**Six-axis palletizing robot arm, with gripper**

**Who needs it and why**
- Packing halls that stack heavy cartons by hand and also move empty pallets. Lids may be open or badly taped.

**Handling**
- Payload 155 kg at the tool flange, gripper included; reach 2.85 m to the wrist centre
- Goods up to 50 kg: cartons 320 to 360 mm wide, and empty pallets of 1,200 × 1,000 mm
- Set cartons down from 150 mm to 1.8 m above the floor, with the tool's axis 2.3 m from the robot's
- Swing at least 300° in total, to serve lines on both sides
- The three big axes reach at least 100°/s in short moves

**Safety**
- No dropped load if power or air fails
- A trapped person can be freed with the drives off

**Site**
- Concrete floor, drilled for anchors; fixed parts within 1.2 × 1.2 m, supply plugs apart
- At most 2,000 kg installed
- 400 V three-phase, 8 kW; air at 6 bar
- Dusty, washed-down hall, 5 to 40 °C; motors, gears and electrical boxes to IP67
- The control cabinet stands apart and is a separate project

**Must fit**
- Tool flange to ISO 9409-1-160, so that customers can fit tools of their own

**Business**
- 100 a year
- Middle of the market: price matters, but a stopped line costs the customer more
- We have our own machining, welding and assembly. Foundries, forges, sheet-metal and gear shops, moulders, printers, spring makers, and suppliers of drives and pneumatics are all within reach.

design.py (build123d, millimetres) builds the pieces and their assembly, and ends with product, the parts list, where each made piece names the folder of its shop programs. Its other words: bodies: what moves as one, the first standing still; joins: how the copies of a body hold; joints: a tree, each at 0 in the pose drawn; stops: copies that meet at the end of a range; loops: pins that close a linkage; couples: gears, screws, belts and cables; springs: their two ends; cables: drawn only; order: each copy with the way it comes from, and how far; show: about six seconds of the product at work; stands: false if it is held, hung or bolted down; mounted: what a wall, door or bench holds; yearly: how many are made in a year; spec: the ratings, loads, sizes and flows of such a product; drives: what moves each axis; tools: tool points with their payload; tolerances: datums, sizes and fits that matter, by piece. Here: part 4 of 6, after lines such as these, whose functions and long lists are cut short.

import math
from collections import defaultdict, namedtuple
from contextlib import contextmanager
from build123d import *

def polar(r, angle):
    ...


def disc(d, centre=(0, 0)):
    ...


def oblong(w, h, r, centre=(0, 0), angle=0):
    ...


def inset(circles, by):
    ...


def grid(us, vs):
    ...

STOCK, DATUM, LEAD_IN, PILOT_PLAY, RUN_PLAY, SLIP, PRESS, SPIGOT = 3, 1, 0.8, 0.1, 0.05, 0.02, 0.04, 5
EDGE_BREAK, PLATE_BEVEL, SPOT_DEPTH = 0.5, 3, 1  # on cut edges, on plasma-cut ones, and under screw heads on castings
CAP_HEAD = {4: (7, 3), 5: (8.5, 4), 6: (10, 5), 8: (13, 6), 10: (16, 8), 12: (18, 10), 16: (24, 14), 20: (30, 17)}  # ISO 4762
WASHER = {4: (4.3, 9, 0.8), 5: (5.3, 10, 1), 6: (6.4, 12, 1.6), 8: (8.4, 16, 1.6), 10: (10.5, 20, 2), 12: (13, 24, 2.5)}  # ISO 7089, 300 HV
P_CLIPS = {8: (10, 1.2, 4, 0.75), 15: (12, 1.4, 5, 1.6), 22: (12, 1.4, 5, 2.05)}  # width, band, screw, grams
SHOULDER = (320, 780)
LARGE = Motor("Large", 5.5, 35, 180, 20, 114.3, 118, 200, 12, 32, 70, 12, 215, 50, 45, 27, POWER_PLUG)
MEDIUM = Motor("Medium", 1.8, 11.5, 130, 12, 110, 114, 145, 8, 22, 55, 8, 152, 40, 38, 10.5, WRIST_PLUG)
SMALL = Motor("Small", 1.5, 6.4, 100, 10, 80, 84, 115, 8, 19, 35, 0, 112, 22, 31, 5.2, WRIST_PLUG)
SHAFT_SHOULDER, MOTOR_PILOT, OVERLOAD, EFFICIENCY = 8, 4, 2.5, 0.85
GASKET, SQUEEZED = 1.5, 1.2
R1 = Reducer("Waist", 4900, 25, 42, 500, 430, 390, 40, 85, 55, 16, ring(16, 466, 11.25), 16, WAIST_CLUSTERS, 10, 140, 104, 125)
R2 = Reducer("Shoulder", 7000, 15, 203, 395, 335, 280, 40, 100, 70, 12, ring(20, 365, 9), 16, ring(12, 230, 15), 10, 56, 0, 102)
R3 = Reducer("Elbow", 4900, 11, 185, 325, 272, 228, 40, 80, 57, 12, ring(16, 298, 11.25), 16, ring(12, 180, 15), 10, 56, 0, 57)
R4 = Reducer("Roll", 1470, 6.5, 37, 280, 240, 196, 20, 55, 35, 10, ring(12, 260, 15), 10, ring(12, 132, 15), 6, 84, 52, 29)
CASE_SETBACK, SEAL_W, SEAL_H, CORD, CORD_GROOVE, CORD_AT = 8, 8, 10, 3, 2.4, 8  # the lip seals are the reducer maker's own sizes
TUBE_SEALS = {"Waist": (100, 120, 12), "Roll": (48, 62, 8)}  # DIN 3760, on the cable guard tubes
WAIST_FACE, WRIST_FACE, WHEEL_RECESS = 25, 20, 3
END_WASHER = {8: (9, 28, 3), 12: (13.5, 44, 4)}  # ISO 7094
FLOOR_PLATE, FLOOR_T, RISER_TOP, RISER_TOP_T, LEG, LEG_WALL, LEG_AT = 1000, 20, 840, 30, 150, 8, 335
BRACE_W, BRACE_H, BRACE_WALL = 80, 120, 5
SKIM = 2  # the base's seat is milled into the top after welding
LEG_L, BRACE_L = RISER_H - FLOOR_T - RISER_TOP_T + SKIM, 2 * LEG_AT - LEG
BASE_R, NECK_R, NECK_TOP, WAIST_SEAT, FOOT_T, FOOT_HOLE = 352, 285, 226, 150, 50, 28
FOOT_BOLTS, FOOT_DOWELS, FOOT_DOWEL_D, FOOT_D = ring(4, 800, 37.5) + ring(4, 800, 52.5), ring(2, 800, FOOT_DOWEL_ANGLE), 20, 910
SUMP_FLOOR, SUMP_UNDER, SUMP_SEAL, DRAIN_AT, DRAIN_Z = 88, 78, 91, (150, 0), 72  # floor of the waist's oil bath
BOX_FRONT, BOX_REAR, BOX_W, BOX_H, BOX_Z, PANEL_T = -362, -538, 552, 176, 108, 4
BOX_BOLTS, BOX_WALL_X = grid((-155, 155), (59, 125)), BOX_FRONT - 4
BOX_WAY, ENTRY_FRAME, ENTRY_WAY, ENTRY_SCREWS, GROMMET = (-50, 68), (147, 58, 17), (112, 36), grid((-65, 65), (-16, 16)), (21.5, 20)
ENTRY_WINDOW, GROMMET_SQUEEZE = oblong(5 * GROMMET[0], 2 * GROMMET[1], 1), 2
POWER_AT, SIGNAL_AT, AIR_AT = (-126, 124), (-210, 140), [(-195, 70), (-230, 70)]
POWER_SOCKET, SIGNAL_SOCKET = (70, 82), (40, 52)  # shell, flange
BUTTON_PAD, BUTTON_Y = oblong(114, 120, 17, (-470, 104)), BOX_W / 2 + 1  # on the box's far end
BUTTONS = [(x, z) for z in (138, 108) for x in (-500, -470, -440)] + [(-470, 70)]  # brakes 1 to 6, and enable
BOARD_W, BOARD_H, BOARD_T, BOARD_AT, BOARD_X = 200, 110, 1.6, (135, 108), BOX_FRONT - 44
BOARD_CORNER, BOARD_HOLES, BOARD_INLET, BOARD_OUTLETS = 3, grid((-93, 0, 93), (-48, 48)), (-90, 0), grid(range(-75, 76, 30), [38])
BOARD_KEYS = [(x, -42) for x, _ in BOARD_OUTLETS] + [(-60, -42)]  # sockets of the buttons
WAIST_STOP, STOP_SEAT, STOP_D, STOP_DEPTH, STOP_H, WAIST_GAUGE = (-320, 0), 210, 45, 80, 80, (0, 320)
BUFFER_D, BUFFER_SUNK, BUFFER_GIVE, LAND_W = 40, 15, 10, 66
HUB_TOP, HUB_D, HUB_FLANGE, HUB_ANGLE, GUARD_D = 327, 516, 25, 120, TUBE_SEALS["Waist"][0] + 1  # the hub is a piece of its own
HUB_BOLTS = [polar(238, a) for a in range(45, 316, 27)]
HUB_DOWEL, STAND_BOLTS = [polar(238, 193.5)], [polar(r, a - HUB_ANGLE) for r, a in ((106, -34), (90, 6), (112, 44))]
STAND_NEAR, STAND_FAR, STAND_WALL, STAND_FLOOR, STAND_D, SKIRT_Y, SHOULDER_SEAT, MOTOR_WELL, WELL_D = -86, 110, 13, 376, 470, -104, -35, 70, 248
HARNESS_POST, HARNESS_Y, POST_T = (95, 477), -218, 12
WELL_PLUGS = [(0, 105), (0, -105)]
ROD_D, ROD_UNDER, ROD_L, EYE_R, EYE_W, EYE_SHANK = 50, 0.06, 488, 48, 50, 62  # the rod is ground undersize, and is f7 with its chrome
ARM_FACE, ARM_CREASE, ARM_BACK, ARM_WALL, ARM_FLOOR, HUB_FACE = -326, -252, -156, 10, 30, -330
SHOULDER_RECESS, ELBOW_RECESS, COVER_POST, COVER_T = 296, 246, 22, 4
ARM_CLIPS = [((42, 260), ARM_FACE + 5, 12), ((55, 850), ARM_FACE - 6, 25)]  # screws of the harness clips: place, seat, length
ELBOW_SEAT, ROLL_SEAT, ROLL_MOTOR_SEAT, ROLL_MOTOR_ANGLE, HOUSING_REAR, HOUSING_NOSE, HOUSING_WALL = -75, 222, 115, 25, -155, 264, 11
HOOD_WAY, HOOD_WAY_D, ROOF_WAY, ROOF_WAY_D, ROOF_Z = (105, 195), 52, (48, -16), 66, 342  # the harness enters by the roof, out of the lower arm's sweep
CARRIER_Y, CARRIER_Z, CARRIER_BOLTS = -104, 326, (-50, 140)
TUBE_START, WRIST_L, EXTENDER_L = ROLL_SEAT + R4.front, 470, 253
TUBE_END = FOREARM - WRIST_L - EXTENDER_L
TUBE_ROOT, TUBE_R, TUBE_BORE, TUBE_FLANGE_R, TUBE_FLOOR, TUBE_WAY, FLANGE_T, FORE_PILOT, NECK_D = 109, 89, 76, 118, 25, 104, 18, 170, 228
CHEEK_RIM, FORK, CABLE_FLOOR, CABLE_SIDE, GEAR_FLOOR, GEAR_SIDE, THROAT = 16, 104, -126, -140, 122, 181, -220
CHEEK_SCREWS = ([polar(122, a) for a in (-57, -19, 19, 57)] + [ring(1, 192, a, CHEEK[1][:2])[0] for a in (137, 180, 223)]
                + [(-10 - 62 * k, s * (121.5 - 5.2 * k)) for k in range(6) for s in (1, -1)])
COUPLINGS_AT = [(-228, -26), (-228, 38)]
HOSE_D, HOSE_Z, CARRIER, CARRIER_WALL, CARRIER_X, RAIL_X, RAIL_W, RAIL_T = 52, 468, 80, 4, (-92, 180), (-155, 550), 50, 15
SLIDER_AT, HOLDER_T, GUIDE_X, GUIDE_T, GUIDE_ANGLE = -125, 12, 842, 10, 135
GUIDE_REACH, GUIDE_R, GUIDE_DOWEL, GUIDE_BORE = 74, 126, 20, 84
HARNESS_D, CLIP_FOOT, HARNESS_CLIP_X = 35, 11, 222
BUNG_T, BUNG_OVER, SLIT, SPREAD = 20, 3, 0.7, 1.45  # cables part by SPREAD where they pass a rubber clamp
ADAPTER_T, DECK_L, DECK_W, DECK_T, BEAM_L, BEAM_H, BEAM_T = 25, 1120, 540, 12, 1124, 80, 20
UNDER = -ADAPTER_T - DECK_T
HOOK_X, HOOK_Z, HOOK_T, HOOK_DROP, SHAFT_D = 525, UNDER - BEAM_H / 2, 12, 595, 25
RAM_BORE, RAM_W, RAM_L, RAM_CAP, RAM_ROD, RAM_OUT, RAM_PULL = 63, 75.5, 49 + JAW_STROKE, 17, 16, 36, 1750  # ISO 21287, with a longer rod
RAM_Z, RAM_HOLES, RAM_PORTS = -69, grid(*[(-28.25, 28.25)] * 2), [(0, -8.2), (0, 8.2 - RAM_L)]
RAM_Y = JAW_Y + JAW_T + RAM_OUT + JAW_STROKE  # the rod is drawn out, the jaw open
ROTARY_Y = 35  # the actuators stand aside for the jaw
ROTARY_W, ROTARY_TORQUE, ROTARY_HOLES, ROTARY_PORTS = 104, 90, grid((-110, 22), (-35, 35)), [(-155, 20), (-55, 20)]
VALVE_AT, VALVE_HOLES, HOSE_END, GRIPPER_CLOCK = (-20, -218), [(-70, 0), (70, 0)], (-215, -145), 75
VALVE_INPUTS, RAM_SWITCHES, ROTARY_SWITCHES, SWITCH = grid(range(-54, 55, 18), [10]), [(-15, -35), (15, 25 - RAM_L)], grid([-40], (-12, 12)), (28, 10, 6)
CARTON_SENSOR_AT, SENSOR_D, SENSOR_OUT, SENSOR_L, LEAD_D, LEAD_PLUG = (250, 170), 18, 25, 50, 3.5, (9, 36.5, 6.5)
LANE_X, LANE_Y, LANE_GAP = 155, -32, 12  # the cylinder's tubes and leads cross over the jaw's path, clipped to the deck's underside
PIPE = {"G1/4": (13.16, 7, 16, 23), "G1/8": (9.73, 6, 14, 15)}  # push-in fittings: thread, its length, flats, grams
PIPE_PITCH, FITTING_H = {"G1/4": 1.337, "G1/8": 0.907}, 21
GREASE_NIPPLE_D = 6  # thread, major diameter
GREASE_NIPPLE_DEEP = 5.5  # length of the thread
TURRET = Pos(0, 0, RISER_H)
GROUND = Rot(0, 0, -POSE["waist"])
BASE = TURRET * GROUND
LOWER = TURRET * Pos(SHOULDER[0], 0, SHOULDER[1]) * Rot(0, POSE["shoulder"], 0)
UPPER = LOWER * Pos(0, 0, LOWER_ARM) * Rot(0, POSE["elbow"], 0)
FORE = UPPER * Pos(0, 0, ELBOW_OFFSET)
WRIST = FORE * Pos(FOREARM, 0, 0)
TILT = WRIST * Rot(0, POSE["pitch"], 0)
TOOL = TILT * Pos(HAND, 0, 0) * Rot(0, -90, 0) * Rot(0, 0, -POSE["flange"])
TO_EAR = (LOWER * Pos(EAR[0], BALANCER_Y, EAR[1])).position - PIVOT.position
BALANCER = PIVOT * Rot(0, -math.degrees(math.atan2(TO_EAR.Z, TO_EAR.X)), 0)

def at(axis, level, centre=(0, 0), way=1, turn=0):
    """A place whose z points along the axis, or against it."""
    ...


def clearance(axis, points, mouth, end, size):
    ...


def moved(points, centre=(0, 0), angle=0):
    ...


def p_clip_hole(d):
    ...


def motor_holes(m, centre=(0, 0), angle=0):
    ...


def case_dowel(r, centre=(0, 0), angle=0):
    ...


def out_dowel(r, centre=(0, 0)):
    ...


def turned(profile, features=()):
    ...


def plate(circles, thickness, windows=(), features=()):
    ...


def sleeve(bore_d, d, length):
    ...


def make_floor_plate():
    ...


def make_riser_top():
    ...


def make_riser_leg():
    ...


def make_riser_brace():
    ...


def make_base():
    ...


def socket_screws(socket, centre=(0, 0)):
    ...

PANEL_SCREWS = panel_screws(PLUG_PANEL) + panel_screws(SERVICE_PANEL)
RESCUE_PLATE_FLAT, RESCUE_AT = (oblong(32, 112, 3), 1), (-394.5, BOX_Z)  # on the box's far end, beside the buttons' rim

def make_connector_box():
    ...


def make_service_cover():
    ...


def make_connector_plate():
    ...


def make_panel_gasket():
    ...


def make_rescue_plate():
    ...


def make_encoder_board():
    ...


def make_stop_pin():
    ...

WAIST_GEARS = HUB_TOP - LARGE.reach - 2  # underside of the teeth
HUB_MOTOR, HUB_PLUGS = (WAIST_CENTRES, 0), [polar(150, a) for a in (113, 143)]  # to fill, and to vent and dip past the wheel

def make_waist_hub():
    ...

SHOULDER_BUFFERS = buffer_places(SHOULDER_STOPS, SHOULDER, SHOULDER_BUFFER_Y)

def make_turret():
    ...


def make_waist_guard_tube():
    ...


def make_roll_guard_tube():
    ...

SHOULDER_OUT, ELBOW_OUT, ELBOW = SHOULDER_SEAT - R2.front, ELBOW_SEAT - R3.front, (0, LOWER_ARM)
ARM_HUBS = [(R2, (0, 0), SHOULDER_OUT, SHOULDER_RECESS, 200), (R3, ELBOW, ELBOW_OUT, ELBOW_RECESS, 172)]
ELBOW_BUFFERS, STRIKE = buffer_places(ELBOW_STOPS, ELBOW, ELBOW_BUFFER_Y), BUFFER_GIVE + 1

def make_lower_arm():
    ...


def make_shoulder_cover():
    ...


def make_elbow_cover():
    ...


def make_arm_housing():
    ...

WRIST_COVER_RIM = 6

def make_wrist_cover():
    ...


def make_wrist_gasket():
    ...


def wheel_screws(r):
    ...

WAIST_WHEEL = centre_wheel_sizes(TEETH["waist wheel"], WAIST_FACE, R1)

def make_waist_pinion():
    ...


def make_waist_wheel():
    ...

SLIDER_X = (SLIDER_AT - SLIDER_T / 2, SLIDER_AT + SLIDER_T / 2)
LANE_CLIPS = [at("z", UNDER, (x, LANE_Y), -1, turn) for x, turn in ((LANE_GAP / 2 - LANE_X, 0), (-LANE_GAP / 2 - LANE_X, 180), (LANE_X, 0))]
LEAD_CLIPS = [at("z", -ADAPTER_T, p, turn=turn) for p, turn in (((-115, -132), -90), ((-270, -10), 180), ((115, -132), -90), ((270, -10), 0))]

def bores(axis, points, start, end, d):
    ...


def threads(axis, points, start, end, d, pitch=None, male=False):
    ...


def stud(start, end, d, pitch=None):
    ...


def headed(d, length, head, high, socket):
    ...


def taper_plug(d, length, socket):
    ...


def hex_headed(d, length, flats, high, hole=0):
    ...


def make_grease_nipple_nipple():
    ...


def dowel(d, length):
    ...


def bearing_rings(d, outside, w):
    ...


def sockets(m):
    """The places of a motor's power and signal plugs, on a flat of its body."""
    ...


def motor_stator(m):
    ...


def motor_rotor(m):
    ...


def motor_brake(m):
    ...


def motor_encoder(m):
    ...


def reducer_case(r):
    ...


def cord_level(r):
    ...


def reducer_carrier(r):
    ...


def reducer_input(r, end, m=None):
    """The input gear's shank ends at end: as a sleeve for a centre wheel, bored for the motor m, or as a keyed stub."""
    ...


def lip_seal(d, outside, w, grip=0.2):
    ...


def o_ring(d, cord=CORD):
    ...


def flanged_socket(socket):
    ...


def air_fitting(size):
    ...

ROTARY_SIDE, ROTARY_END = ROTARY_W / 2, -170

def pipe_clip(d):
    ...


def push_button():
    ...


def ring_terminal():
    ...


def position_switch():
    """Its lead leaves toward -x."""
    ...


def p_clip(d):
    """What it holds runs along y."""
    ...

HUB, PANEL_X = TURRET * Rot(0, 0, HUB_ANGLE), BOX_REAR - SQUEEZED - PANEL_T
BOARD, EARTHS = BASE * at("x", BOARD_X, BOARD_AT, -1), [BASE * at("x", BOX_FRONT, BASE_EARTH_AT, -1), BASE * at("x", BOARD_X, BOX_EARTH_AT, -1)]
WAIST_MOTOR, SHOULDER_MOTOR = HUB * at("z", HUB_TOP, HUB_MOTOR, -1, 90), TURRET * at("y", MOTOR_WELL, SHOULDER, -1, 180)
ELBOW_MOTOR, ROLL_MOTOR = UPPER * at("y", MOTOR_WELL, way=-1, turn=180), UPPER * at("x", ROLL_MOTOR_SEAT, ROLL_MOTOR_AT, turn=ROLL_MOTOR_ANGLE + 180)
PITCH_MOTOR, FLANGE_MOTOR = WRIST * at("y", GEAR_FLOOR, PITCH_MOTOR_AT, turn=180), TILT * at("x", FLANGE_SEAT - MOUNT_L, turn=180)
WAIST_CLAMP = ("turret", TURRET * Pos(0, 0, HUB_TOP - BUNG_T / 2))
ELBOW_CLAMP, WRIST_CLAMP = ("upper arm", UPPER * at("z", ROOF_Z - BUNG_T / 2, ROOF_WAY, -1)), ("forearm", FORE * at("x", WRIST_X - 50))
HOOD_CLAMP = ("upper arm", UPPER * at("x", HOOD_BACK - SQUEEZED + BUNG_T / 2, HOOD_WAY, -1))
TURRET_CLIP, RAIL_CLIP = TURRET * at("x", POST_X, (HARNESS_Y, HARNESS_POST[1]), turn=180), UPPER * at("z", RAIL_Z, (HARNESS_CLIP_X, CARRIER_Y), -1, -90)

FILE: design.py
LOWER_CLIPS = [LOWER * at("y", ARM_FACE + ARM_WALL, p, turn=-90) for p, *_ in ARM_CLIPS]


def point(frame, *p):
    return (frame * Pos(*p)).position


def way_on(body, frame, *points, spread=1):
    return [(body, point(frame, *p), spread) for p in points]


def through(body, frame):
    return way_on(body, frame, *[(0, 0, k * BUNG_T) for k in (-1.25, -0.5, 0.5, 1.25)], spread=SPREAD)


def clipped(body, *frames):
    return [p for frame in frames for p in way_on(body, frame, *[(k, 0, HARNESS_D / 2 + CLIP_FOOT) for k in (-22, 0, 22)])]


def beside(way, offset):
    """The way of one cable in a bundle, offset from the bundle's middle."""
    side, out = point(GROUND, 0, 1, 0), []
    for k, (body, p, spread) in enumerate(way):
        ahead = (way[min(k + 1, len(way) - 1)][1] - way[max(k - 1, 0)][1]).normalized()
        side = (side - ahead * side.dot(ahead)).normalized()
        out.append((body, p + (side * offset[0] + ahead.cross(side) * offset[1]) * spread, spread))
    return out


def cable(d, finish, way):
    legs = [(b[1] - a[1]).normalized() for a, b in zip(way, way[1:])]
    return {"d": d, "finish": finish, "through": [[body, p, (a + b).normalized()] for (body, p, _), a, b in zip(way, [legs[0], *legs], [*legs, legs[-1]])]}


def to_plugs(body, m, place, runs=(40, 30)):
    """The last stretch of a motor's power cable, and of its signal cable."""
    return [way_on(body, place * socket, (0, 0, plug.length + run), (0, 0, plug.length)) for (plug, socket), run in zip(sockets(m), runs)]


def pair(way, *offsets):
    return [beside(way, offset) for offset in offsets]


# The lay of the harness: the elbow's power cable in the middle, ten lines round it, and outside them the four that end at the turret
LAY_R = 12.5
LINES = {"roll signal": 6, "air 1": 10, "air 2": 10, "gripper": 8, "flange signal": 6, "flange power": 8, "pitch signal": 6, "pitch power": 8, "elbow signal": 6, "roll power": 8}
RAYS = {name: 360 * (sum(list(LINES.values())[:k]) + d / 2) / sum(LINES.values()) for k, (name, d) in enumerate(LINES.items())}
LAY = {"elbow power": (12, (0, 0)), **{name: (d, polar(LAY_R, RAYS[name])) for name, d in LINES.items()}}
for name, d, over in (("waist power", 12, "elbow signal"), ("waist signal", 6, "pitch power"), ("shoulder power", 12, "roll signal"), ("shoulder signal", 6, "roll power")):
    LAY[name] = d, polar(LAY_R + (d + LINES[over]) / 2, RAYS[over])
ENTRY = BASE * at("x", BOX_FRONT - SQUEEZED, BOX_WAY, -1)
IN_GROMMETS = [["waist power"], ["air 2"], ["shoulder power"], ["air 1"], ["roll power", "roll signal"], ["elbow power"], ["pitch power", "pitch signal"],
               ["gripper", "elbow signal"], ["waist signal", "shoulder signal"], ["flange power", "flange signal"]]
GROMMET_HOLES = {name: (u + 9.5 * (k - (len(names) - 1) / 2), v) for names, (u, v) in zip(
    IN_GROMMETS, grid([GROMMET[0] * k for k in range(-2, 3)], (-GROMMET[1] / 2, GROMMET[1] / 2))) for k, name in enumerate(names)}


def entering(name, before, after):
    """Straight through its grommet, and eased toward the way on either side."""
    straight = way_on("base", ENTRY, *[(*GROMMET_HOLES[name], z) for z in (ENTRY_FRAME[2] + 24, ENTRY_FRAME[2] + 3, ENTRY_FRAME[2], 0, -25, -45)])
    eased = lambda near, far: [("base", near[1] + (far[1] - near[1]) * 0.14, 1)]
    return before + eased(straight[0], before[-1]) + straight[1:-1] + eased(straight[-1], after[0]) + after


IN_BASE = way_on("base", BASE, (-235, -44, 42), (-150, -20, 18), (-70, -3, 6), (-20, 0, 28), (0, 0, 76), (0, 0, 130)) + through(*WAIST_CLAMP)
OVER_SHOULDER = way_on("turret", TURRET, (125, -320, 520), (215, -372, 650)) + way_on("lower arm", LOWER, (8, -352, -5))
INTO_ARM, OUT_OF_ARM = way_on("lower arm", LOWER, (42, -298, 85), (52, -274, 165)), way_on("lower arm", LOWER, (38, -272, 975), (28, -292, 1050))
UP_THE_ARM = (IN_BASE + way_on("turret", TURRET, (10, -32, 405), (58, -118, 458)) + clipped("turret", TURRET_CLIP) + OVER_SHOULDER + INTO_ARM
              + clipped("lower arm", *LOWER_CLIPS) + OUT_OF_ARM + way_on("lower arm", LOWER, (42, -345, 1092))
              + way_on("upper arm", UPPER, (58, -385, 78), (145, -362, 190), (212, -250, 328)) + clipped("upper arm", RAIL_CLIP))
INTO_HOUSING = UP_THE_ARM + way_on("upper arm", UPPER, (200, -38, 395), (140, -16, 418), (76, -16, 405)) + through(*ELBOW_CLAMP)
TO_WRIST = (way_on("upper arm", FORE, (44, -12, 55), (62, -4, 14), (ROLL_MOTOR_SEAT - 10, 0, 0), (TUBE_START, 0, 0))
            + way_on("forearm", FORE, (TUBE_END, 0, 0)) + through(*WRIST_CLAMP))
TO_ELBOW_MOTOR = (way_on("upper arm", UPPER, (28, -20, 270), (-30, -22, 256), (-125, -12, 240), (-180, 70, 205)) + through(*HOOD_CLAMP)
                  + way_on("upper arm", UPPER, (-325, 125, 175), (-345, 180, 95), (-305, 232, 18)))
TO_FLANGE_MOTOR = (TO_WRIST + way_on("forearm", WRIST, (-455, -22, 22), (-400, -58, 28), (-355, -115, 26), (-300, -139, 20), (-200, -141, 8), (-85, -141, 0))
                   + way_on("hand", TILT, (-45, -141, 0)))
COUPLING_CLIPS = [WRIST * at("y", CABLE_FLOOR, p, -1, math.copysign(90, p[1])) for p in COUPLINGS_AT]
COUPLINGS = [(plug, WRIST * at("x", x + 16, (CABLE_FLOOR - plug.d / 2 - P_CLIPS[plug.d][1], z))) for (plug, _), (x, z) in zip(sockets(MEDIUM), COUPLINGS_AT)]
# The harness reaches each coupling in a loop, so that the pair lifts out to be undone
TO_COUPLINGS = [way_on("forearm", WRIST, *way) + way_on("forearm", place, (0, 0, plug.length + 4), (0, 0, plug.length)) for (plug, place), way in zip(COUPLINGS, (
    [(-452, -14, -26), (-402, -54, -42), (-358, -108, -38), (-318, -138, -56), (-262, -144, -74), (-195, -143, -84), (-152, -142, -86), (-130, -141, -76), (-122, -140, -56), (-131, -139, -35)],
    [(-452, -10, 30), (-402, -52, 46), (-358, -108, 42), (-318, -138, 58), (-262, -144, 76), (-200, -142, 86), (-162, -140, 88), (-144, -138, 80), (-137, -137, 63), (-145, -135, 45)]))]
PIGTAILS = [[(-440, 3, -2), (-448, -17, -6), (-438, -40, -12), (-396, -76, -20), (-358, -118, -20), (-312, -137, -24)],
            [(-426, -22, 0), (-432, -38, 0), (-424, -56, 0), (-394, -80, 2), (-356, -118, 6), (-316, -127, 28)]]
# For each motor: how far its power and its signal cable follow the harness, their own ways on, and their plugs
BRANCHES = {
    "waist": (IN_BASE, [way_on("turret", TURRET, (8, 38, 400), (36, 90, 422), (72, 145, 418), (140, 168, 408), (192, 215, 425), (182, 262, 472)),
                        way_on("turret", TURRET, (20, 0, 410), (38, 80, 490), (70, 150, 550), (92, 195, 545))], to_plugs("turret", LARGE, WAIST_MOTOR)),
    "shoulder": (IN_BASE, pair(way_on("turret", TURRET, (8, 32, 420), (34, 95, 545), (48, 185, 680), (58, 228, 752)), (0, 0), (12, 0)), to_plugs("turret", LARGE, SHOULDER_MOTOR)),
    "elbow": (INTO_HOUSING, pair(TO_ELBOW_MOTOR, (3, 0), (-7, 0)), to_plugs("upper arm", LARGE, ELBOW_MOTOR, (50, 70))),
    "roll": (INTO_HOUSING, pair(way_on("upper arm", UPPER, (32, -42, 272), (6, -78, 242), (-6, -72, 202)), (0, 7), (0, -7)), to_plugs("upper arm", MEDIUM, ROLL_MOTOR, (16, 16))),
    "pitch": (INTO_HOUSING, pair(TO_WRIST, (0, 6), (6, 0)), TO_COUPLINGS),
    "flange": (INTO_HOUSING, pair(TO_FLANGE_MOTOR, (0, -6), (-6, 0)),
               [way_on("hand", TILT, bend) + end for bend, end in zip(((0, -135, 0), (-20, -128, 0)), to_plugs("hand", SMALL, FLANGE_MOTOR, (10, 12)))])}
BLUE, RUBBER = "#1f5fbf plastic", "black rubber"
FROM_SOCKET, CABLES = way_on("base", BASE, (PANEL_X + 22, *POWER_AT), (PANEL_X + 45, *POWER_AT)), []
for k, (axis, (trunk, branches, ends)) in enumerate(BRANCHES.items()):
    (power_d, power_at), (signal_d, signal_at), (u, v) = LAY[axis + " power"], LAY[axis + " signal"], BOARD_OUTLETS[k]
    from_board = way_on("base", BOARD, (u, v, 8), (u, v, 25 + 7 * k), (u - 30, v, 52 + 7 * k), (-150, v - 2, 52 + 7 * k))
    CABLES += [cable(power_d, RUBBER, entering(axis + " power", beside(FROM_SOCKET, power_at), beside(trunk, power_at)) + branches[0] + ends[0]),
               cable(signal_d, RUBBER, entering(axis + " signal", from_board, beside(trunk, signal_at)) + branches[1] + ends[1])]
for kind, start, way, (plug, place) in zip(("power", "signal"), to_plugs("forearm", MEDIUM, PITCH_MOTOR, (4, 4)), PIGTAILS, COUPLINGS):
    CABLES.append(cable(LINES["pitch " + kind], RUBBER, start[::-1] + way_on("forearm", WRIST, *way) + way_on("forearm", place, *[(0, 0, plug.socket - plug.length - k) for k in (14, 0)])))
CABLES.append(cable(HARNESS_D + 2, RUBBER, OVER_SHOULDER))  # a sleeve against chafing
HOSE_END_Z = HOSE_D / 2 + CLIP_FOOT - ADAPTER_T
# Behind the carrier the gripper's lines lie in a loop, which rolls forward with the slider
TO_SLIDER = (way_on("upper arm", UPPER, (222, -35, 380), (195, 18, 378), (130, 32, 378), (-110, 28, 385), (-190, 5, 400), (-225, -45, 432))
             + way_on("hose slider", UPPER, (SLIDER_X[0] - 60, CARRIER_Y + 8, HOSE_Z - 5), (SLIDER_X[0] - 15, CARRIER_Y, HOSE_Z), (SLIDER_X[1], CARRIER_Y, HOSE_Z)))
# The gripper's two tubes and its cable run on inside the hose, where they aren't drawn
for name, finish, inlet, offset in (("air 1", BLUE, AIR_AT[0], 11), ("air 2", BLUE, AIR_AT[1], -11), ("gripper", RUBBER, SIGNAL_AT, 0)):
    d, place = LAY[name]
    from_inlet = way_on("base", BASE, (PANEL_X + 16 + 6 * (d < 10), *inlet), (PANEL_X + 55, inlet[0] + 8, inlet[1]), (-452, -135, 62 - offset))
    CABLES += [cable(d, finish, entering(name, from_inlet, beside(UP_THE_ARM, place)) + beside(TO_SLIDER, polar(6, 11 * offset))),
               cable(d, finish, way_on("tool", TOOL, (HOSE_END[0] + offset, HOSE_END[1] - 20, HOSE_END_Z), (HOSE_END[0] + 25 + offset, VALVE_AT[1] + 12 + offset, 0),
                                       (VALVE_AT[0] - 80, VALVE_AT[1] + 1.5 * offset, 10 - ADAPTER_T)))]
CABLES.append(cable(10, RUBBER, way_on("base", BASE, (PANEL_X + 22, *SIGNAL_AT), (-470, -170, 165), (-475, -30, 150)) + way_on("base", BOARD, (-104, -6, 50), (*BOARD_INLET, 8))))
for lug, (v, w) in zip(EARTHS, ((-18, -20), (-26, 4))):
    CABLES.append(cable(3.6, "#9cc21e plastic", way_on("base", BASE, (PANEL_X + 22, POWER_AT[0] + v, POWER_AT[1] + w))
                        + way_on("base", lug, (36, 0, 55), (40, 0, 22), (33, 0, 7), (20, 0, 2.8), (12, 0, 2.8))))
for (x, z), (u, v) in zip(BUTTONS, BOARD_KEYS):  # a twin lead to each button
    CABLES.append(cable(3, RUBBER, way_on("base", BASE, (x, BUTTON_Y - 26, z), (x, BUTTON_Y - 42, z)) + way_on("base", BOARD, (u + 10, v + 6, BOARD_X - x), (u, v, 22), (u, v, 8))))
HOSE = (way_on("hose slider", UPPER, (SLIDER_X[1] + 5, CARRIER_Y, HOSE_Z)) + way_on("upper arm", UPPER, (RAIL_X[1] - 30, CARRIER_Y, HOSE_Z), (RAIL_X[1] + 32, CARRIER_Y, HOSE_Z - 2))
        + way_on("forearm", FORE, (700, -118, 212), (GUIDE_X - 5, *polar(GUIDE_R + GUIDE_REACH, GUIDE_ANGLE)), (925, -185, 80), (1042, -215, -15), (1180, -222, -72),
                 (1350, -226, -88), (1495, -215, -40))
        + way_on("tool", TOOL, (178, -30, 40), (95, 150, 16), (-100, 150, 22), *[(HOSE_END[0], HOSE_END[1] + v, HOSE_END_Z) for v in (125, 25, -20)]))
CABLES.append(cable(HOSE_D, RUBBER, HOSE))
for body, p, ahead in CABLES[-1]["through"][5:8:2]:  # protector rings, which ride on the hose
    CABLES.append(cable(HOSE_D + 20, RUBBER, [(body, p - ahead * 14, 1), (body, p + ahead * 14, 1)]))


def in_clip(place, ahead=(0, 1, 0)):
    return sorted((point(place, 0, v, 4 + P_CLIPS[8][1]) for v in (-14, -5, 5, 14)), key=Vector(ahead).dot)


RAM, TO_RAM = TOOL * at("y", RAM_Y, (0, UNDER + RAM_Z), -1), [[(-147, 12, -52), (-131, 30, -82), (-100, 22, -102)], [(-163, 80, -62), (-160, 170, -92), (-130, 218, -104)]]
for u, lane, onward, port in zip((-6, 6), LANE_CLIPS, TO_RAM, RAM_PORTS):
    x = lane.position.X
    CABLES.append(cable(8, BLUE, way_on("tool", TOOL, (VALVE_AT[0] + u, VALVE_AT[1] - 28, -14), (-38 + u, -298 - u, -18), (-98 - u, -318 - u, -5), (-135 - u, -268, 38),
                                        (x, -185, 42), (x, -104, -19), (x, -72, -38), *in_clip(lane), *onward)
                        + way_on("tool", RAM * at("x", -RAM_W / 2, port, -1), (0, 0, FITTING_H + 14), (0, 0, FITTING_H))))
for s, (u, up) in grid((-1, 1), ROTARY_PORTS):
    x, v = s * (HOOK_X + u), 6 if u < -100 else -6
    CABLES.append(cable(8, BLUE, way_on("tool", TOOL, (VALVE_AT[0] + s * (40 + v), VALVE_AT[1] - 28, -14), (95 * s, -298 + v, -8), (290 * s, -225 + v, 0),
                                        (x - 15 * s, -175 if s > 0 else 60, 15), *[(x, 160, 10)] * (s < 0), (x, ROTARY_Y - s * 145, -32),
                                        *[(x, ROTARY_Y - s * (ROTARY_SIDE + FITTING_H + k), HOOK_Z + up) for k in (35, 0)])))
HOOK_AXES = {"front hooks": TOOL * at("y", 0, (HOOK_X, HOOK_Z), -1), "rear hooks": TOOL * Rot(0, 0, 180) * at("y", 0, (HOOK_X, HOOK_Z), -1)}
ROTARIES = {body: middle * Pos(0, 0, s * ROTARY_Y) for (body, middle), s in zip(HOOK_AXES.items(), (-1, 1))}
HOOK_SWITCHES = {body: [place * at("x", ROTARY_END, p, -1, 180) for p in ROTARY_SWITCHES] for body, place in ROTARIES.items()}
JAW_SWITCHES, CARTON_SENSOR = [RAM * at("x", RAM_W / 2, p, turn=-90) for p in RAM_SWITCHES], TOOL * at("z", -ADAPTER_T, CARTON_SENSOR_AT)
INPUTS = [TOOL * at("z", -ADAPTER_T, VALVE_AT) * at("y", 28, p) for p in VALVE_INPUTS]


def to_switch(place):
    return way_on("tool", place, *[(-SWITCH[0] / 2 - run, 0, SWITCH[2] / 2) for run in (10, 0)])


def shifted(points, *by):
    return [Vector(p) + Vector(*by) for p in points]


def to_hooks(s, clips, gap, switch):
    """Over the deck, between the ribs' screws, and down through a window."""
    way = [*in_clip(clips[0], (s, 0, 0)), (s * 156, -124, -20), (s * 184, -98, -20), (s * 225, -80, -20), (s * 260, -58, -20), *in_clip(clips[1]),
           (s * 278, 44, -20), (s * 304, 66, -19), (s * 334, 62, -24), (s * 349, 48, -48)]
    return shifted(way, s * gap, -gap, 0), to_switch(switch)


LEADS = [to_hooks(-1, LEAD_CLIPS[:2], 2, HOOK_SWITCHES["rear hooks"][0]), to_hooks(-1, LEAD_CLIPS[:2], -2, HOOK_SWITCHES["rear hooks"][1])]
for gap, onward, switch in zip((-2, 2), ([(140, 8, -52), (100, 4, -88), (58, -2, -114)], [(140, 40, -55), (62, 125, -86)]), JAW_SWITCHES):
    LEADS.append((shifted([(70, -116, -18), (122, -117, -13), (149, -101, -23), (LANE_X, -72, -38), *in_clip(LANE_CLIPS[2])], gap, -gap, 0) + onward, to_switch(switch)))
LEADS += [(shifted(to_hooks(1, LEAD_CLIPS[2:], 0, CARTON_SENSOR)[0][:-4], 0, 0, 2.2) + [(262, 60, -10), (253, 105, 18), (250, 138, 38), (250, 163, 30)],
           way_on("tool", CARTON_SENSOR, (0, 0, SENSOR_OUT + 10), (0, 0, SENSOR_OUT))),
          to_hooks(1, LEAD_CLIPS[2:], -2, HOOK_SWITCHES["front hooks"][0]), to_hooks(1, LEAD_CLIPS[2:], 2, HOOK_SWITCHES["front hooks"][1])]
FIRST_BENDS = [(-84, -137), (-68, -132), (-26, -121), (-8, -124), (9, -129), (26, -133), (44, -137)]
for socket, bend, (over, end) in zip(INPUTS, FIRST_BENDS, LEADS):
    CABLES.append(cable(LEAD_D, RUBBER, way_on("tool", socket, (0, 0, LEAD_PLUG[1]), (0, 0, LEAD_PLUG[1] + 5)) + way_on("tool", TOOL, (*bend, -17), *over) + end))


def clamp_flat(circles, clamp):
    """Oversize in its seat, so that it closes on each cable that passes it. A slit leads from the rim to each hole."""
    top = Plane(clamp[1]).offset(BUNG_T / 2)
    spots = [(c["d"], top.to_local_coords(p)) for c in CABLES for _, p, _ in c["through"]]
    spots = sorted(((d, p) for d, p in spots if abs(p.Z) < 1 and p.length < HOSE_D), key=lambda spot: -spot[1].length)
    rays = {round(math.degrees(math.atan2(p.Y, p.X))): p.length for _, p in spots if p.length > 1}
    if spots[-1][1].length < 1:
        rays[min(rays)] = 0
    slits = [oblong(TUBE_BORE + 5 - r, SLIT, 0, polar((TUBE_BORE + 5 + r) / 2, angle), angle) for angle, r in rays.items()]
    return inset(circles, -BUNG_OVER / 2), BUNG_T, slits, [bores("z", [(round(p.X, 1), round(p.Y, 1))], BUNG_T, 0, d) for d, p in spots]


WAIST_CABLE_CLAMP_FLAT = clamp_flat(disc(GUARD_D - 8), WAIST_CLAMP)
ELBOW_CABLE_CLAMP_FLAT, WRIST_CABLE_CLAMP_FLAT = clamp_flat(disc(ROOF_WAY_D), ELBOW_CLAMP), clamp_flat(disc(2 * TUBE_BORE), WRIST_CLAMP)
REAR_CABLE_CLAMP_FLAT = clamp_flat(disc(HOOD_WAY_D), HOOD_CLAMP)


def make_rear_cable_clamp():
    return plate(*REAR_CABLE_CLAMP_FLAT)


def entry_plate(thick, window):
    """The entry frame, or its gasket."""
    return plate(oblong(*ENTRY_FRAME[:2], 5), thick, [window], [clearance("z", ENTRY_SCREWS, thick, 0, 5)])


def entry_grommets():
    """The ten grommets as one block, before the halves of the frame squeeze it by a tenth"""
    return plate(inset(ENTRY_WINDOW, -GROMMET_SQUEEZE), ENTRY_FRAME[2], [disc(LAY[name][0], p) for name, p in GROMMET_HOLES.items()])


def make_waist_cable_clamp():
    return plate(*WAIST_CABLE_CLAMP_FLAT)


def make_elbow_cable_clamp():
    return plate(*ELBOW_CABLE_CLAMP_FLAT)


def make_wrist_cable_clamp():
    return plate(*WRIST_CABLE_CLAMP_FLAT)


# ---------------------------------------------------------------- bill of materials, in the order of assembly
PIECES, SHAPES, PLACES, BODIES, JOINS, STEPS = {}, {}, defaultdict(list), defaultdict(list), [], [[]]
IRON, ALLOY, BAR_ALLOY = "ductile iron", "aluminium A356", "aluminium 6061-T6"
# The iron is GJS-500-7; the foundry delivers the A356 aged to T6, so that has no step of its own
# Joints of metal on metal that hold oil or keep water out (hubs on reducers, motor plate, connector box) get liquid gasket, which isn't drawn
STEEL, TOUGH, GEAR_STEEL, STAINLESS = "mild steel S235", "alloy steel 42CrMo4", "case-hardening steel 16MnCr5", "stainless steel 304"
WHITE, GREY, DARK, BLACK, ANODISED, BLACKENED = "#e6e6e0 paint", "#8d9498 paint", "#5f6664 paint", "black paint", "anodised aluminium", "blackened steel"
X, Y, Z = Vector(1, 0, 0), Vector(0, 1, 0), Vector(0, 0, 1)


def toward(frame, way):
    return Vector(*(round(v, 9) for v in point(frame, *way) - frame.position))


def made(name, shape, material, finish, **more):
    PIECES[name], SHAPES[name] = {"folder": name.lower().replace(" ", "_"), "material": material, "finish": finish, **more}, shape
    return name


def bought(name, shape, sold_as, material=None, finish=None, **more):
    looks = {"material": material, "finish": finish} if material else {}
    PIECES[name], SHAPES[name] = {"bought": sold_as, **looks, **more}, shape
    return name


def put(name, body, *places, way=Z, travel=80, join=None, along_with=False, singly=False):
    """Copies of a piece go in from way (in their own coordinates), or along with the step before."""
    copies = [f"{name}-{len(PLACES[name]) + k + 1}" for k in range(len(places))]
    PLACES[name] += places
    BODIES[body] += copies
    for k, (copy, place) in enumerate(zip(copies, places)):
        if along_with or k and not singly and toward(place, way) == toward(places[k - 1], way):
            STEPS[-1][-1]["put"].append(copy)
        else:
            STEPS[-1].append({"put": [copy], "from": toward(place, way), "travel": travel})
        if join:
            JOINS.append([copy, *join])
    return copies[0] if len(copies) == 1 else copies


@contextmanager
def bench(name, frame, way, travel):
    """What is put inside is built aside, and then goes in as one."""
    STEPS.append([])
    yield
    steps = STEPS.pop()
    STEPS[-1] += [{"group": name, "steps": steps}, {"put": ["@" + name], "from": toward(frame, way), "travel": travel}]


def screws(d, length, body, frame, axis, points, level, way=1, further=5, singly=False):
    """Class 12.9 cap screws whose heads bear at level and stand along way."""
    name = bought(f"Screw M{d}x{length}, thread lock", lambda: headed(d, length, CAP_HEAD[d][0], d, CAP_HEAD[d][1]), f"ISO4762 M{d}x{length}")
    return put(name, body, *[frame * at(axis, level, p, way) for p in points], travel=length + further, singly=singly)


def pins(d, length, body, places, into):
    return put(bought(f"Dowel {d}x{length}", lambda: dowel(d, length), f"ISO2338 {d}x{length}"), body, *places, travel=length + 10, join=(into, "press"))


def end_screw(d, body, place, length=None):
    hole, outside, t = END_WASHER[d]
    put(bought(f"End washer M{d}", lambda: sleeve(hole, outside, t), f"large washer ISO 7094 M{d}", STEEL, "zinc steel"), body, place, travel=20)
    screws(d, length or (20 if d == 8 else 25), body, place, "z", [(0, 0)], t)


def oil_plugs(body, frame, axis, points, level, way=1):
    places = [frame * at(axis, level, p, way) for p in points]
    put(bought("Sealing ring", lambda: sleeve(16.2, 20, 1.5), "flat sealing ring DIN 7603 16 x 20 x 1.5, copper, for M16", "copper, annealed", "copper"), body, *places, travel=20)
    name = bought("Oil plug", lambda: headed(16, 12, 21, 3, 8), "screw plug DIN908 M16x1.5, steel, hexagon socket 8", STEEL, "zinc steel",
                  grams=22, threads=stud(0, -12, 16, 1.5))
    put(name, body, *[place * Pos(0, 0, 1.5) for place in places], travel=20)


def taper_plugs(d, body, *places):
    """They seal in the thread, and need no machined face."""
    pitch, length, socket, grams = {10: (1, 8, 5, 4), 16: (1.5, 10, 8, 12)}[d]
    put(bought(f"Taper plug M{d}", lambda: taper_plug(d, length, socket), f"taper screw plug DIN906 M{d}x{pitch}, steel, hexagon socket {socket}", STEEL, "zinc steel",
               grams=grams, threads=stud(0, -length, d, pitch)), body, *places, travel=20)


def grease_nipples(body, *places):
    put(bought("Grease nipple", make_grease_nipple_nipple, "grease nipple M6, DIN 71412 A, straight", "zinc steel", "zinc steel", grams=3.1,
               threads=stud(0, -GREASE_NIPPLE_DEEP, GREASE_NIPPLE_D)), body, *places, travel=20)


def washered(d, length, body, frame, axis, points, level, way=1, further=5, singly=False):
    """Cap screws on washers, where the heads would sink into aluminium or plastic."""
    put(bought(f"Washer M{d}", lambda: sleeve(*WASHER[d]), f"ISO7089 M{d}"), body, *[frame * at(axis, level, p, way) for p in points], travel=20, singly=singly)
    screws(d, length, body, frame, axis, points, level + way * WASHER[d][2], way, further, singly)


def p_clip_on(d, body, place):
    wide, band, screw, grams = P_CLIPS[d]
    copy = put(bought(f"P-clip {d}", lambda: p_clip(d), f"nylon P-clip {d} mm, {wide} wide, M{screw}, black", "PA6", "black plastic", grams=grams), body, place, travel=30)
    washered(screw, 12, body, place, "z", p_clip_hole(d), 2 * band)
    return copy


def clip(name, d, body, place, grip, length, travel=20):
    """A clip round the hose or harness, whose way runs along x; its screw comes through grip from below."""
    put(bought(name, lambda: pipe_clip(d), f"rubber-lined pipe clip {d - 3} to {d + 2} mm with M6 boss", "steel", BLACK, grams=round(1.35 * d),
               threads=threads("z", [(0, 0)], 0, 10.5, 6)), body, place, travel=travel)  # its two closing screws aren't drawn
    screws(6, length, body, place, "z", [(0, 0)], -grip, -1)


def gasket(name, shape, body, place, way=Z):
    put(made(name, shape, "rubber NBR", RUBBER), body, place, way=way, travel=60)


def wrist_cover(side):
    place = WRIST * at("y", side, way=side)
    gasket("Wrist gasket", make_wrist_gasket, "forearm", place)
    put(made("Wrist cover", make_wrist_cover, ALLOY, WHITE), "forearm", place * Pos(0, 0, SQUEEZED))
    screws(6, 16, "forearm", place, "z", CHEEK_SCREWS, SQUEEZED + WRIST_COVER_RIM - SPOT_DEPTH)


def harness_clamp(name, shape, body, place, into, way=Z):
    put(made(name, shape, "rubber NBR", RUBBER), body, place * Pos(0, 0, -BUNG_T / 2), way=way, travel=90, join=(into, "press"))


def bush(d, outside, length, body, place, into):
    name = bought(f"Bush {d}x{length}", lambda: sleeve(d + RUN_PLAY, outside, length), f"wrapped composite bush {d} x {outside} x {length}",
                  "mild steel strip with sintered bronze and PTFE lining", "tin-plated steel")
    put(name, body, place, travel=length + 10, join=(into, "press"))


def bearing(name, sold_as, sizes, place, inner_body, outer_body, travel=40):
    ring_of = lambda k, part: bought(f"{name} {part} ring", lambda: bearing_rings(*sizes)[k], sold_as, "bearing steel", "ground steel")
    return put(ring_of(0, "inner"), inner_body, place, travel=travel), put(ring_of(1, "outer"), outer_body, place, along_with=True)


def buffers(body, frame, places):
    high = BUFFER_SUNK + BUFFER_GIVE
    profile = [(0, -14), (4, -14), (4, 0), (BUFFER_D / 2, 0), (BUFFER_D / 2 - 3, high, 4), (0, high)]
    put(bought("Stop buffer", lambda: turned(profile), f"cellular polyurethane stop buffer {BUFFER_D} x {high} with M8 stud", "polyurethane rubber", RUBBER,
               grams=35, threads=stud(0, -14, 8)), body, *[frame * place for place in places], travel=35)


def plug_on(plug, place, body):
    shape = lambda: plate(disc(plug.d), plug.length, features=[bores("z", [(0, 0)], 0, plug.socket + 1, plug.thread)])
    put(bought(plug.name, shape, plug.sold_as, "zinc", "nickel", grams=plug.grams, threads=threads("z", [(0, 0)], 0, plug.socket + 1, plug.thread, plug.pitch)),
        body, place, travel=plug.socket + 10)


def plugs(m, place, body):
    for plug, socket in sockets(m):
        plug_on(plug, place * socket, body)


def coupling(plug, place, clip_place):
    """The in-line mate of a plug, in its clip."""
    back = plug.socket - plug.length
    profile = [(0, back), (plug.d / 2, back), (plug.d / 2, 0), (plug.thread / 2, 0), (plug.thread / 2, plug.socket), (0, plug.socket)]
    put(bought(plug.name.replace("plug", "coupling"), lambda: turned(profile), plug.sold_as.replace("plug", "in-line coupling"), "zinc", "nickel", grams=plug.grams,
               threads=stud(0, plug.socket, plug.thread, plug.pitch)), "forearm", place, travel=50, join=(p_clip_on(plug.d, "forearm", clip_place), "clamp"))


def case_pin(r, body, place, into, length=20):
    """Clocks a reducer's case; z = 0 is the face that the pin stands in."""
    pins(r.dowel, length, body, [place * at("z", -10, case_dowel(r)[0])], into)


def motor(m, place, body, rotor_body, pinion=None):
    """A servomotor with its pinion and its four screws. Gives stator, rotor and pinion."""
    sold_as = (f"AC servomotor {m.square} flange, 400 V {m.kw} kW, {m.torque} N m, up to 4000 rpm, "
               f"with shaft seal, 24 V brake {round(2 * m.torque)} N m, PTC thermal protector and multi-turn absolute encoder")
    part = lambda what, shape, share, finish, **more: bought(f"{m.name} motor {what}", lambda: shape(m), sold_as, "steel", finish, grams=round(1000 * m.kg * share), **more)
    outlets, wheel = [t for p, s in sockets(m) for t in threads("x", [(0, s.position.Z)], s.position.X, s.position.X + p.socket, p.thread, p.pitch, True)], None
    with bench(rotor_body + " motor", place, -Z, 480):
        stator = put(part("stator", motor_stator, 0.58, WHITE, threads=outlets), body, place)
        rotor = put(part("rotor", motor_rotor, 0.25, "ground steel", threads=threads("z", [(0, 0)] * bool(m.tip), m.reach, m.reach - 25, m.tip)),
                    rotor_body, place, along_with=True)
        put(part("brake", motor_brake, 0.13, WHITE), body, place, along_with=True)
        put(part("encoder", motor_encoder, 0.04, GREY), body, place, along_with=True)
        put(bought(f"{m.name} motor O-ring", lambda: o_ring(m.seal, GASKET), f"ORING {m.seal}x{GASKET}"), body, place * Pos(0, 0, SQUEEZED / 2))
        if pinion:
            wheel = put(pinion, rotor_body, place * Pos(0, 0, m.reach + 2))
            end_screw(m.tip, rotor_body, place * Pos(0, 0, m.reach + 2))
    screws(m.screw, {LARGE: 35, MEDIUM: 25, SMALL: 20}[m], body, place, "z", motor_holes(m), -m.flange, -1)
    return stator, rotor, wheel


def tube_seal(r, body, place, into, way=Z):
    sizes = TUBE_SEALS[r.name]
    put(bought(f"{r.name} tube seal", lambda: lip_seal(*sizes), "rotary shaft seal {} x {} x {}, FKM".format(*sizes), "rubber FKM", "black rubber"),
        body, place, way=way, travel=30, join=(into, "press"))


def reducer(r, case, carrier, shank, end, m=None, wheel=None):
    """A reducer with its seals and centre wheel; case, carrier and shank are (body, place). Gives input gear, carrier and wheel."""
    sold_as = f"{'hollow ' * bool(r.hollow)}two-stage cycloidal reducer {r.d} mm, {r.rated} N m, ratio {r.ratio}, with angular-contact main bearings for {r.tilt} kN m of tilt"
    part = lambda what, shape, share, **more: bought(f"{r.name} reducer {what}", shape, sold_as, "steel", BLACKENED, grams=round(1000 * r.kg * share), **more)
    shank_threads = threads("z", wheel_screws(r), end, end - math.copysign(16, end), 6) if r.hollow else [] if m else threads("z", [(0, 0)], end - WRIST_FACE + 1, end + 1, 8)
    housing = put(part("case", lambda: reducer_case(r), 0.4), *case)
    output = put(part("carrier", lambda: reducer_carrier(r), 0.57, threads=threads("z", r.out_holes, r.front, r.front - 2 * r.out_screw, r.out_screw)),
                 *carrier, along_with=True)
    gear_in = put(part("input gear", lambda: reducer_input(r, end, m), 0.03, threads=shank_threads), *shank, along_with=True)
    outside, cord = r.bore + 2 * SEAL_W, r.pilot - 5
    put(bought(f"{r.name} lip seal", lambda: lip_seal(r.bore, outside, SEAL_H), f"rotary shaft seal {r.bore} x {outside} x {SEAL_H}, FKM", "rubber FKM", "black rubber"),
        case[0], case[1] * Pos(0, 0, r.front - CASE_SETBACK - SEAL_H), travel=30, join=(housing, "press"))
    put(bought(f"{r.name} O-ring", lambda: o_ring(cord), f"ORING {cord}x{CORD}"), case[0], case[1] * Pos(0, 0, cord_level(r)),
        way=Z * math.copysign(1, cord_level(r)), travel=120)
    pins(r.dowel, 20, carrier[0], [carrier[1] * at("z", r.front - 10, out_dowel(r)[0])], output)
    if r is R4:
        tube_seal(r, carrier[0], carrier[1] * Pos(0, 0, r.front - TUBE_SEALS[r.name][2]), output)
    if wheel:
        name, g = wheel
        top = shank[1] * at("z", end + math.copysign(g.face - WHEEL_RECESS, end), way=end)
        wheel = put(name, shank[0], top)
        screws(6, g.face + 10, shank[0], top, "z", wheel_screws(r), 0)
    return gear_in, output, wheel


def air_fittings(name, size, places):
    d, length, _, grams = PIPE[size]
    put(bought(name, lambda: air_fitting(size), f"push-in pneumatic fitting {size}, 8 mm tube, straight, 10 bar", "brass", "nickel", grams=grams,
               threads=stud(0, -length, d, PIPE_PITCH[size])), "tool", *places, travel=15)


def switches(places):
    for place in places:
        put(bought("Position switch", position_switch, "magnetic cylinder switch, PNP, 24 V 0.2 W, with lead", "PA66", "black plastic", grams=12), "tool", place, travel=20)
        screws(4, 12, "tool", place, "z", [(0, 0)], SWITCH[2])


def gear_piece(name, shape):
    return made(name, shape, GEAR_STEEL, "ground steel")


def half_pitch(g):
    return Rot(0, 0, 180 / g.teeth)

# Riser: fillet welds all round
floor = put(made("Floor plate", make_floor_plate, STEEL, DARK), "base", GROUND)
legs = put(made("Riser leg", make_riser_leg, STEEL, DARK), "base", *[GROUND * Rot(0, 0, 90 * k) * Pos(LEG_AT, LEG_AT, FLOOR_T) for k in range(4)], join=(floor, "weld"))
for k in range(4):
    brace = put(made("Riser brace", make_riser_brace, STEEL, DARK), "base", GROUND * Rot(0, 0, 90 * k) * at(
        "y", BRACE_L / 2, (LEG_AT + 15, FLOOR_T + LEG_L - BRACE_H / 2), -1), way=Y, travel=140, join=(legs[k], "weld"))
    JOINS.append([brace, legs[k - 1], "weld"])
top = put(made("Riser top", make_riser_top, STEEL, DARK), "base", BASE * Pos(0, 0, SKIM - RISER_TOP_T))
JOINS += [[top, leg, "weld"] for leg in legs]
pins(FOOT_DOWEL_D, 40, "base", [BASE * at("z", -24, p) for p in FOOT_DOWELS], top)

# Base
base = put(made("Base", make_base, IRON, WHITE), "base", BASE)
put(bought("Foot washer", lambda: sleeve(25, 44, 4), "ISO7089 M24"), "base", *[BASE * at("z", FOOT_T, p) for p in FOOT_BOLTS])
put(bought("Foot bolt", lambda: hex_headed(24, 80, 36, 15), "ISO4017 M24x80"), "base", *[BASE * at("z", FOOT_T + 4, p) for p in FOOT_BOLTS], travel=90)
put(made("Stop pin", make_stop_pin, TOUGH, WHITE), "base", BASE * at("z", STOP_SEAT, WAIST_STOP), travel=90, join=(base, "press"))
tube_seal(R1, "base", BASE * at("z", SUMP_SEAL, way=-1), base, -Z)
oil_plugs("base", BASE, "z", [DRAIN_AT], DRAIN_Z, -1)

# Connector box
THIN_NUT = bought("Thin nut, thread lock", lambda: hex_headed(16, 0, 24, 8, 16), "ISO4035 M16x1.5")
CABLE_ENTRY = "split cable entry frame size 24 with gasket and ten slit grommets, strain relief, IP67"
put(bought("Cable entry frame", lambda: entry_plate(ENTRY_FRAME[2], ENTRY_WINDOW), CABLE_ENTRY, "PA6", "black plastic", grams=90), "base", ENTRY)
put(bought("Cable entry grommets", entry_grommets, CABLE_ENTRY, "rubber NBR", RUBBER, grams=60), "base", ENTRY, along_with=True)
put(bought("Cable entry gasket", lambda: entry_plate(GASKET, inset(ENTRY_WINDOW, -GROMMET_SQUEEZE - 0.5)), CABLE_ENTRY, "rubber NBR", RUBBER, grams=6),
    "base", ENTRY * Pos(0, 0, -SQUEEZED), along_with=True)
washered(5, 25, "base", ENTRY, "z", ENTRY_SCREWS, ENTRY_FRAME[2])
connector_box = put(made("Connector box", make_connector_box, ALLOY, GREY), "base", BASE, way=-X)
washered(10, 30, "base", BASE, "x", BOX_BOLTS, BOX_FRONT - 12, -1, 60, singly=True)
# Base and box are each earthed on a milled, unpainted face: toothed washer, lug, and a dry screw
put(bought("Toothed lock washer", lambda: sleeve(6.4, 11, 0.7), "toothed lock washer DIN 6797 A for M6", "spring steel", "zinc steel"), "base", *EARTHS, travel=30)
put(bought("Earth terminal", ring_terminal, "tubular crimp cable lug 6 mm2 for M6", "copper, tinned", "tin", grams=2), "base", *[e * Pos(0, 0, 0.7) for e in EARTHS], travel=30)
put(bought("Earth screw", lambda: headed(6, 12, CAP_HEAD[6][0], 6, CAP_HEAD[6][1]), "ISO4762 M6x12"), "base", *[e * Pos(0, 0, 2.4) for e in EARTHS], travel=30)
put(bought("Brake release button", push_button, "sealed stainless push button M16x1, momentary, flat, IP67, 24 V 5 A", STAINLESS, "stainless steel", grams=16, threads=stud(0, -15, 16, 1)),
    "base", *[BASE * at("y", BUTTON_Y, p) for p in BUTTONS], travel=35)
# Engraved: first prop or sling the arm
put(made("Rescue plate", make_rescue_plate, STAINLESS, "stainless steel"), "base", BASE * at("y", BOX_W / 2, RESCUE_AT), join=(connector_box, "glue"))
put(made("Encoder board", make_encoder_board, "FR4", "green plastic"), "base", BOARD, travel=170)
screws(4, 8, "base", BOARD, "z", BOARD_HOLES, BOARD_T)
gasket("Panel gasket", make_panel_gasket, "base", BASE * at("x", BOX_REAR - GASKET), -Z)
with bench("connector plate", BASE, -X, 80):
    put(made("Connector plate", make_connector_plate, STEEL, DARK), "base", BASE * at("x", PANEL_X))
    put(bought("Air inlet", lambda: hex_headed(16, 16, 19, 18, 10), "push-in bulkhead fitting M16x1.5 for 10 mm tube, with face seal", "brass", "nickel", threads=stud(0, -16, 16, 1.5)),
        "base", *[BASE * at("x", PANEL_X, p, -1) for p in AIR_AT])
    put(THIN_NUT, "base", *[BASE * at("x", PANEL_X + PANEL_T, p) for p in AIR_AT], travel=20)
put(made("Service cover", make_service_cover, STEEL, GREY), "base", BASE * at("x", PANEL_X), way=-Z)
screws(6, 16, "base", BASE, "x", PANEL_SCREWS, PANEL_X, -1)
put(bought("Power socket", lambda: flanged_socket(POWER_SOCKET), "keyed flange connector with gasket, 18 pins and earth, 630 V 80 A", "zinc", BLACK, grams=560),
    "base", BASE * at("x", PANEL_X, POWER_AT, -1))
put(bought("Signal socket", lambda: flanged_socket(SIGNAL_SOCKET), "keyed flange connector with gasket, 37 pins, 60 V 10 A", "zinc", "nickel", grams=170),
    "base", BASE * at("x", PANEL_X, SIGNAL_AT, -1))
screws(4, 8, "base", BASE, "x", socket_screws(POWER_SOCKET, POWER_AT) + socket_screws(SIGNAL_SOCKET, SIGNAL_AT), PANEL_X - 4, -1)

# Waist
seat = Pos(0, 0, WAIST_SEAT)
case_pin(R1, "base", BASE * seat, base)
with bench("waist reducer", BASE, Z, 160):
    waist_gears = reducer(R1, ("base", BASE * seat), ("turret", HUB * seat), ("waist input", HUB * seat * half_pitch(WAIST_WHEEL)),
                          WAIST_GEARS + WHEEL_RECESS - WAIST_SEAT, wheel=(gear_piece("Waist wheel", make_waist_wheel), WAIST_WHEEL))
screws(R1.case_screw, 65, "base", BASE * seat, "z", R1.case_holes, R1.flange)
with bench("turret", TURRET, Z, 280):
    turret = put(made("Turret", make_turret, IRON, WHITE), "turret", TURRET)
    pins(10, 20, "turret", [HUB * at("z", HUB_TOP + 10, HUB_DOWEL[0], -1)], turret)
    with bench("waist hub", HUB, -Z, 120):  # the hub lies on a hollow anvil while the tube is pressed in
        hub = put(made("Waist hub", make_waist_hub, IRON, WHITE), "turret", HUB)
        guard = put(made("Waist guard tube", make_waist_guard_tube, GEAR_STEEL, BLACKENED), "turret", HUB * Pos(0, 0, HUB_TOP), travel=280, join=(hub, "press"))
    screws(16, 55, "turret", HUB, "z", HUB_BOLTS + STAND_BOLTS, HUB_TOP - HUB_FLANGE, -1)
screws(R1.out_screw, 120, "turret", HUB, "z", R1.out_holes, HUB_TOP, 1, 110, singly=True)
harness_clamp("Waist cable clamp", make_waist_cable_clamp, *WAIST_CLAMP, guard)
oil_plugs("turret", HUB, "z", HUB_PLUGS, HUB_TOP)
waist_motor = motor(LARGE, WAIST_MOTOR, "turret", "waist rotor", gear_piece("Waist pinion", make_waist_pinion))
plugs(LARGE, WAIST_MOTOR, "turret")
clip("Harness clip", HARNESS_D, "turret", TURRET_CLIP, POST_T, 20)

# Shoulder
seat = TURRET * at("y", SHOULDER_SEAT, SHOULDER, -1, 180)
case_pin(R2, "turret", seat, turret)
with bench("shoulder reducer", seat, Z, 200):
    shoulder_gears = reducer(R2, ("turret", seat), ("lower arm", LOWER * at("y", SHOULDER_SEAT, way=-1)), ("shoulder rotor", seat),
                             SHOULDER_SEAT - MOTOR_WELL + SHAFT_SHOULDER, LARGE)
screws(R2.case_screw, 60, "turret", seat, "z", R2.case_holes, R2.flange)
oil_plugs("turret", TURRET, "y", moved(WELL_PLUGS, SHOULDER), MOTOR_WELL)
shoulder_motor = motor(LARGE, SHOULDER_MOTOR, "turret", "shoulder rotor")
plugs(LARGE, SHOULDER_MOTOR, "turret")
buffers("turret", TURRET, SHOULDER_BUFFERS)
put(made("Lower arm", make_lower_arm, IRON, WHITE), "lower arm", LOWER, way=-Y, travel=400)
screws(R2.out_screw, 55, "lower arm", LOWER, "y", R2.out_holes, SHOULDER_OUT - ARM_FLOOR, -1)
buffers("lower arm", LOWER, ELBOW_BUFFERS)
for place, (_, level, length) in zip(LOWER_CLIPS, ARM_CLIPS):  # through the hand holes
    clip("Harness clip", HARNESS_D, "lower arm", place, ARM_FACE + ARM_WALL - level, length, 170)

# Elbow
seat = UPPER * at("y", ELBOW_SEAT, way=-1, turn=180)
with bench("arm housing", UPPER, Y, 150):
    arm_housing = put(made("Arm housing", make_arm_housing, IRON, WHITE), "upper arm", UPPER)
    put(made("Roll guard tube", make_roll_guard_tube, GEAR_STEEL, BLACKENED), "upper arm", FORE * at("x", ROLL_MOTOR_SEAT, way=-1), travel=460,
        join=(arm_housing, "press"))  # a hollow anvil backs the bulkhead through the empty gear chamber
    case_pin(R3, "upper arm", seat, arm_housing)
    with bench("elbow reducer", seat, Z, 320):
        elbow_gears = reducer(R3, ("upper arm", seat), ("lower arm", LOWER * at("y", ELBOW_SEAT, ELBOW, -1)), ("elbow rotor", seat),
                              ELBOW_SEAT - MOTOR_WELL + SHAFT_SHOULDER, LARGE)
    screws(R3.case_screw, 60, "upper arm", seat, "z", R3.case_holes, R3.flange)
screws(R3.out_screw, 55, "lower arm", LOWER, "y", moved(R3.out_holes, ELBOW), ELBOW_OUT - ARM_FLOOR, -1)
oil_plugs("upper arm", UPPER, "y", WELL_PLUGS, MOTOR_WELL)
elbow_motor = motor(LARGE, ELBOW_MOTOR, "upper arm", "elbow rotor")
plugs(LARGE, ELBOW_MOTOR, "upper arm")
for name, shape, (_, centre, out, *_) in zip(("Shoulder cover", "Elbow cover"), (make_shoulder_cover, make_elbow_cover), ARM_HUBS):
    place = LOWER * at("y", out - ARM_FLOOR - COVER_POST, centre, -1)
    put(made(name, shape, STEEL, WHITE), "lower arm", place, travel=170)
    screws(8, 20, "lower arm", place, "z", [(0, 0)], COVER_T)

# Balancer: the springs are drawn together in a press while the eye is screwed on
EYE_PLACE = BALANCER * at("y", EYE_W / 2, (TO_EAR.length, 0), -1)
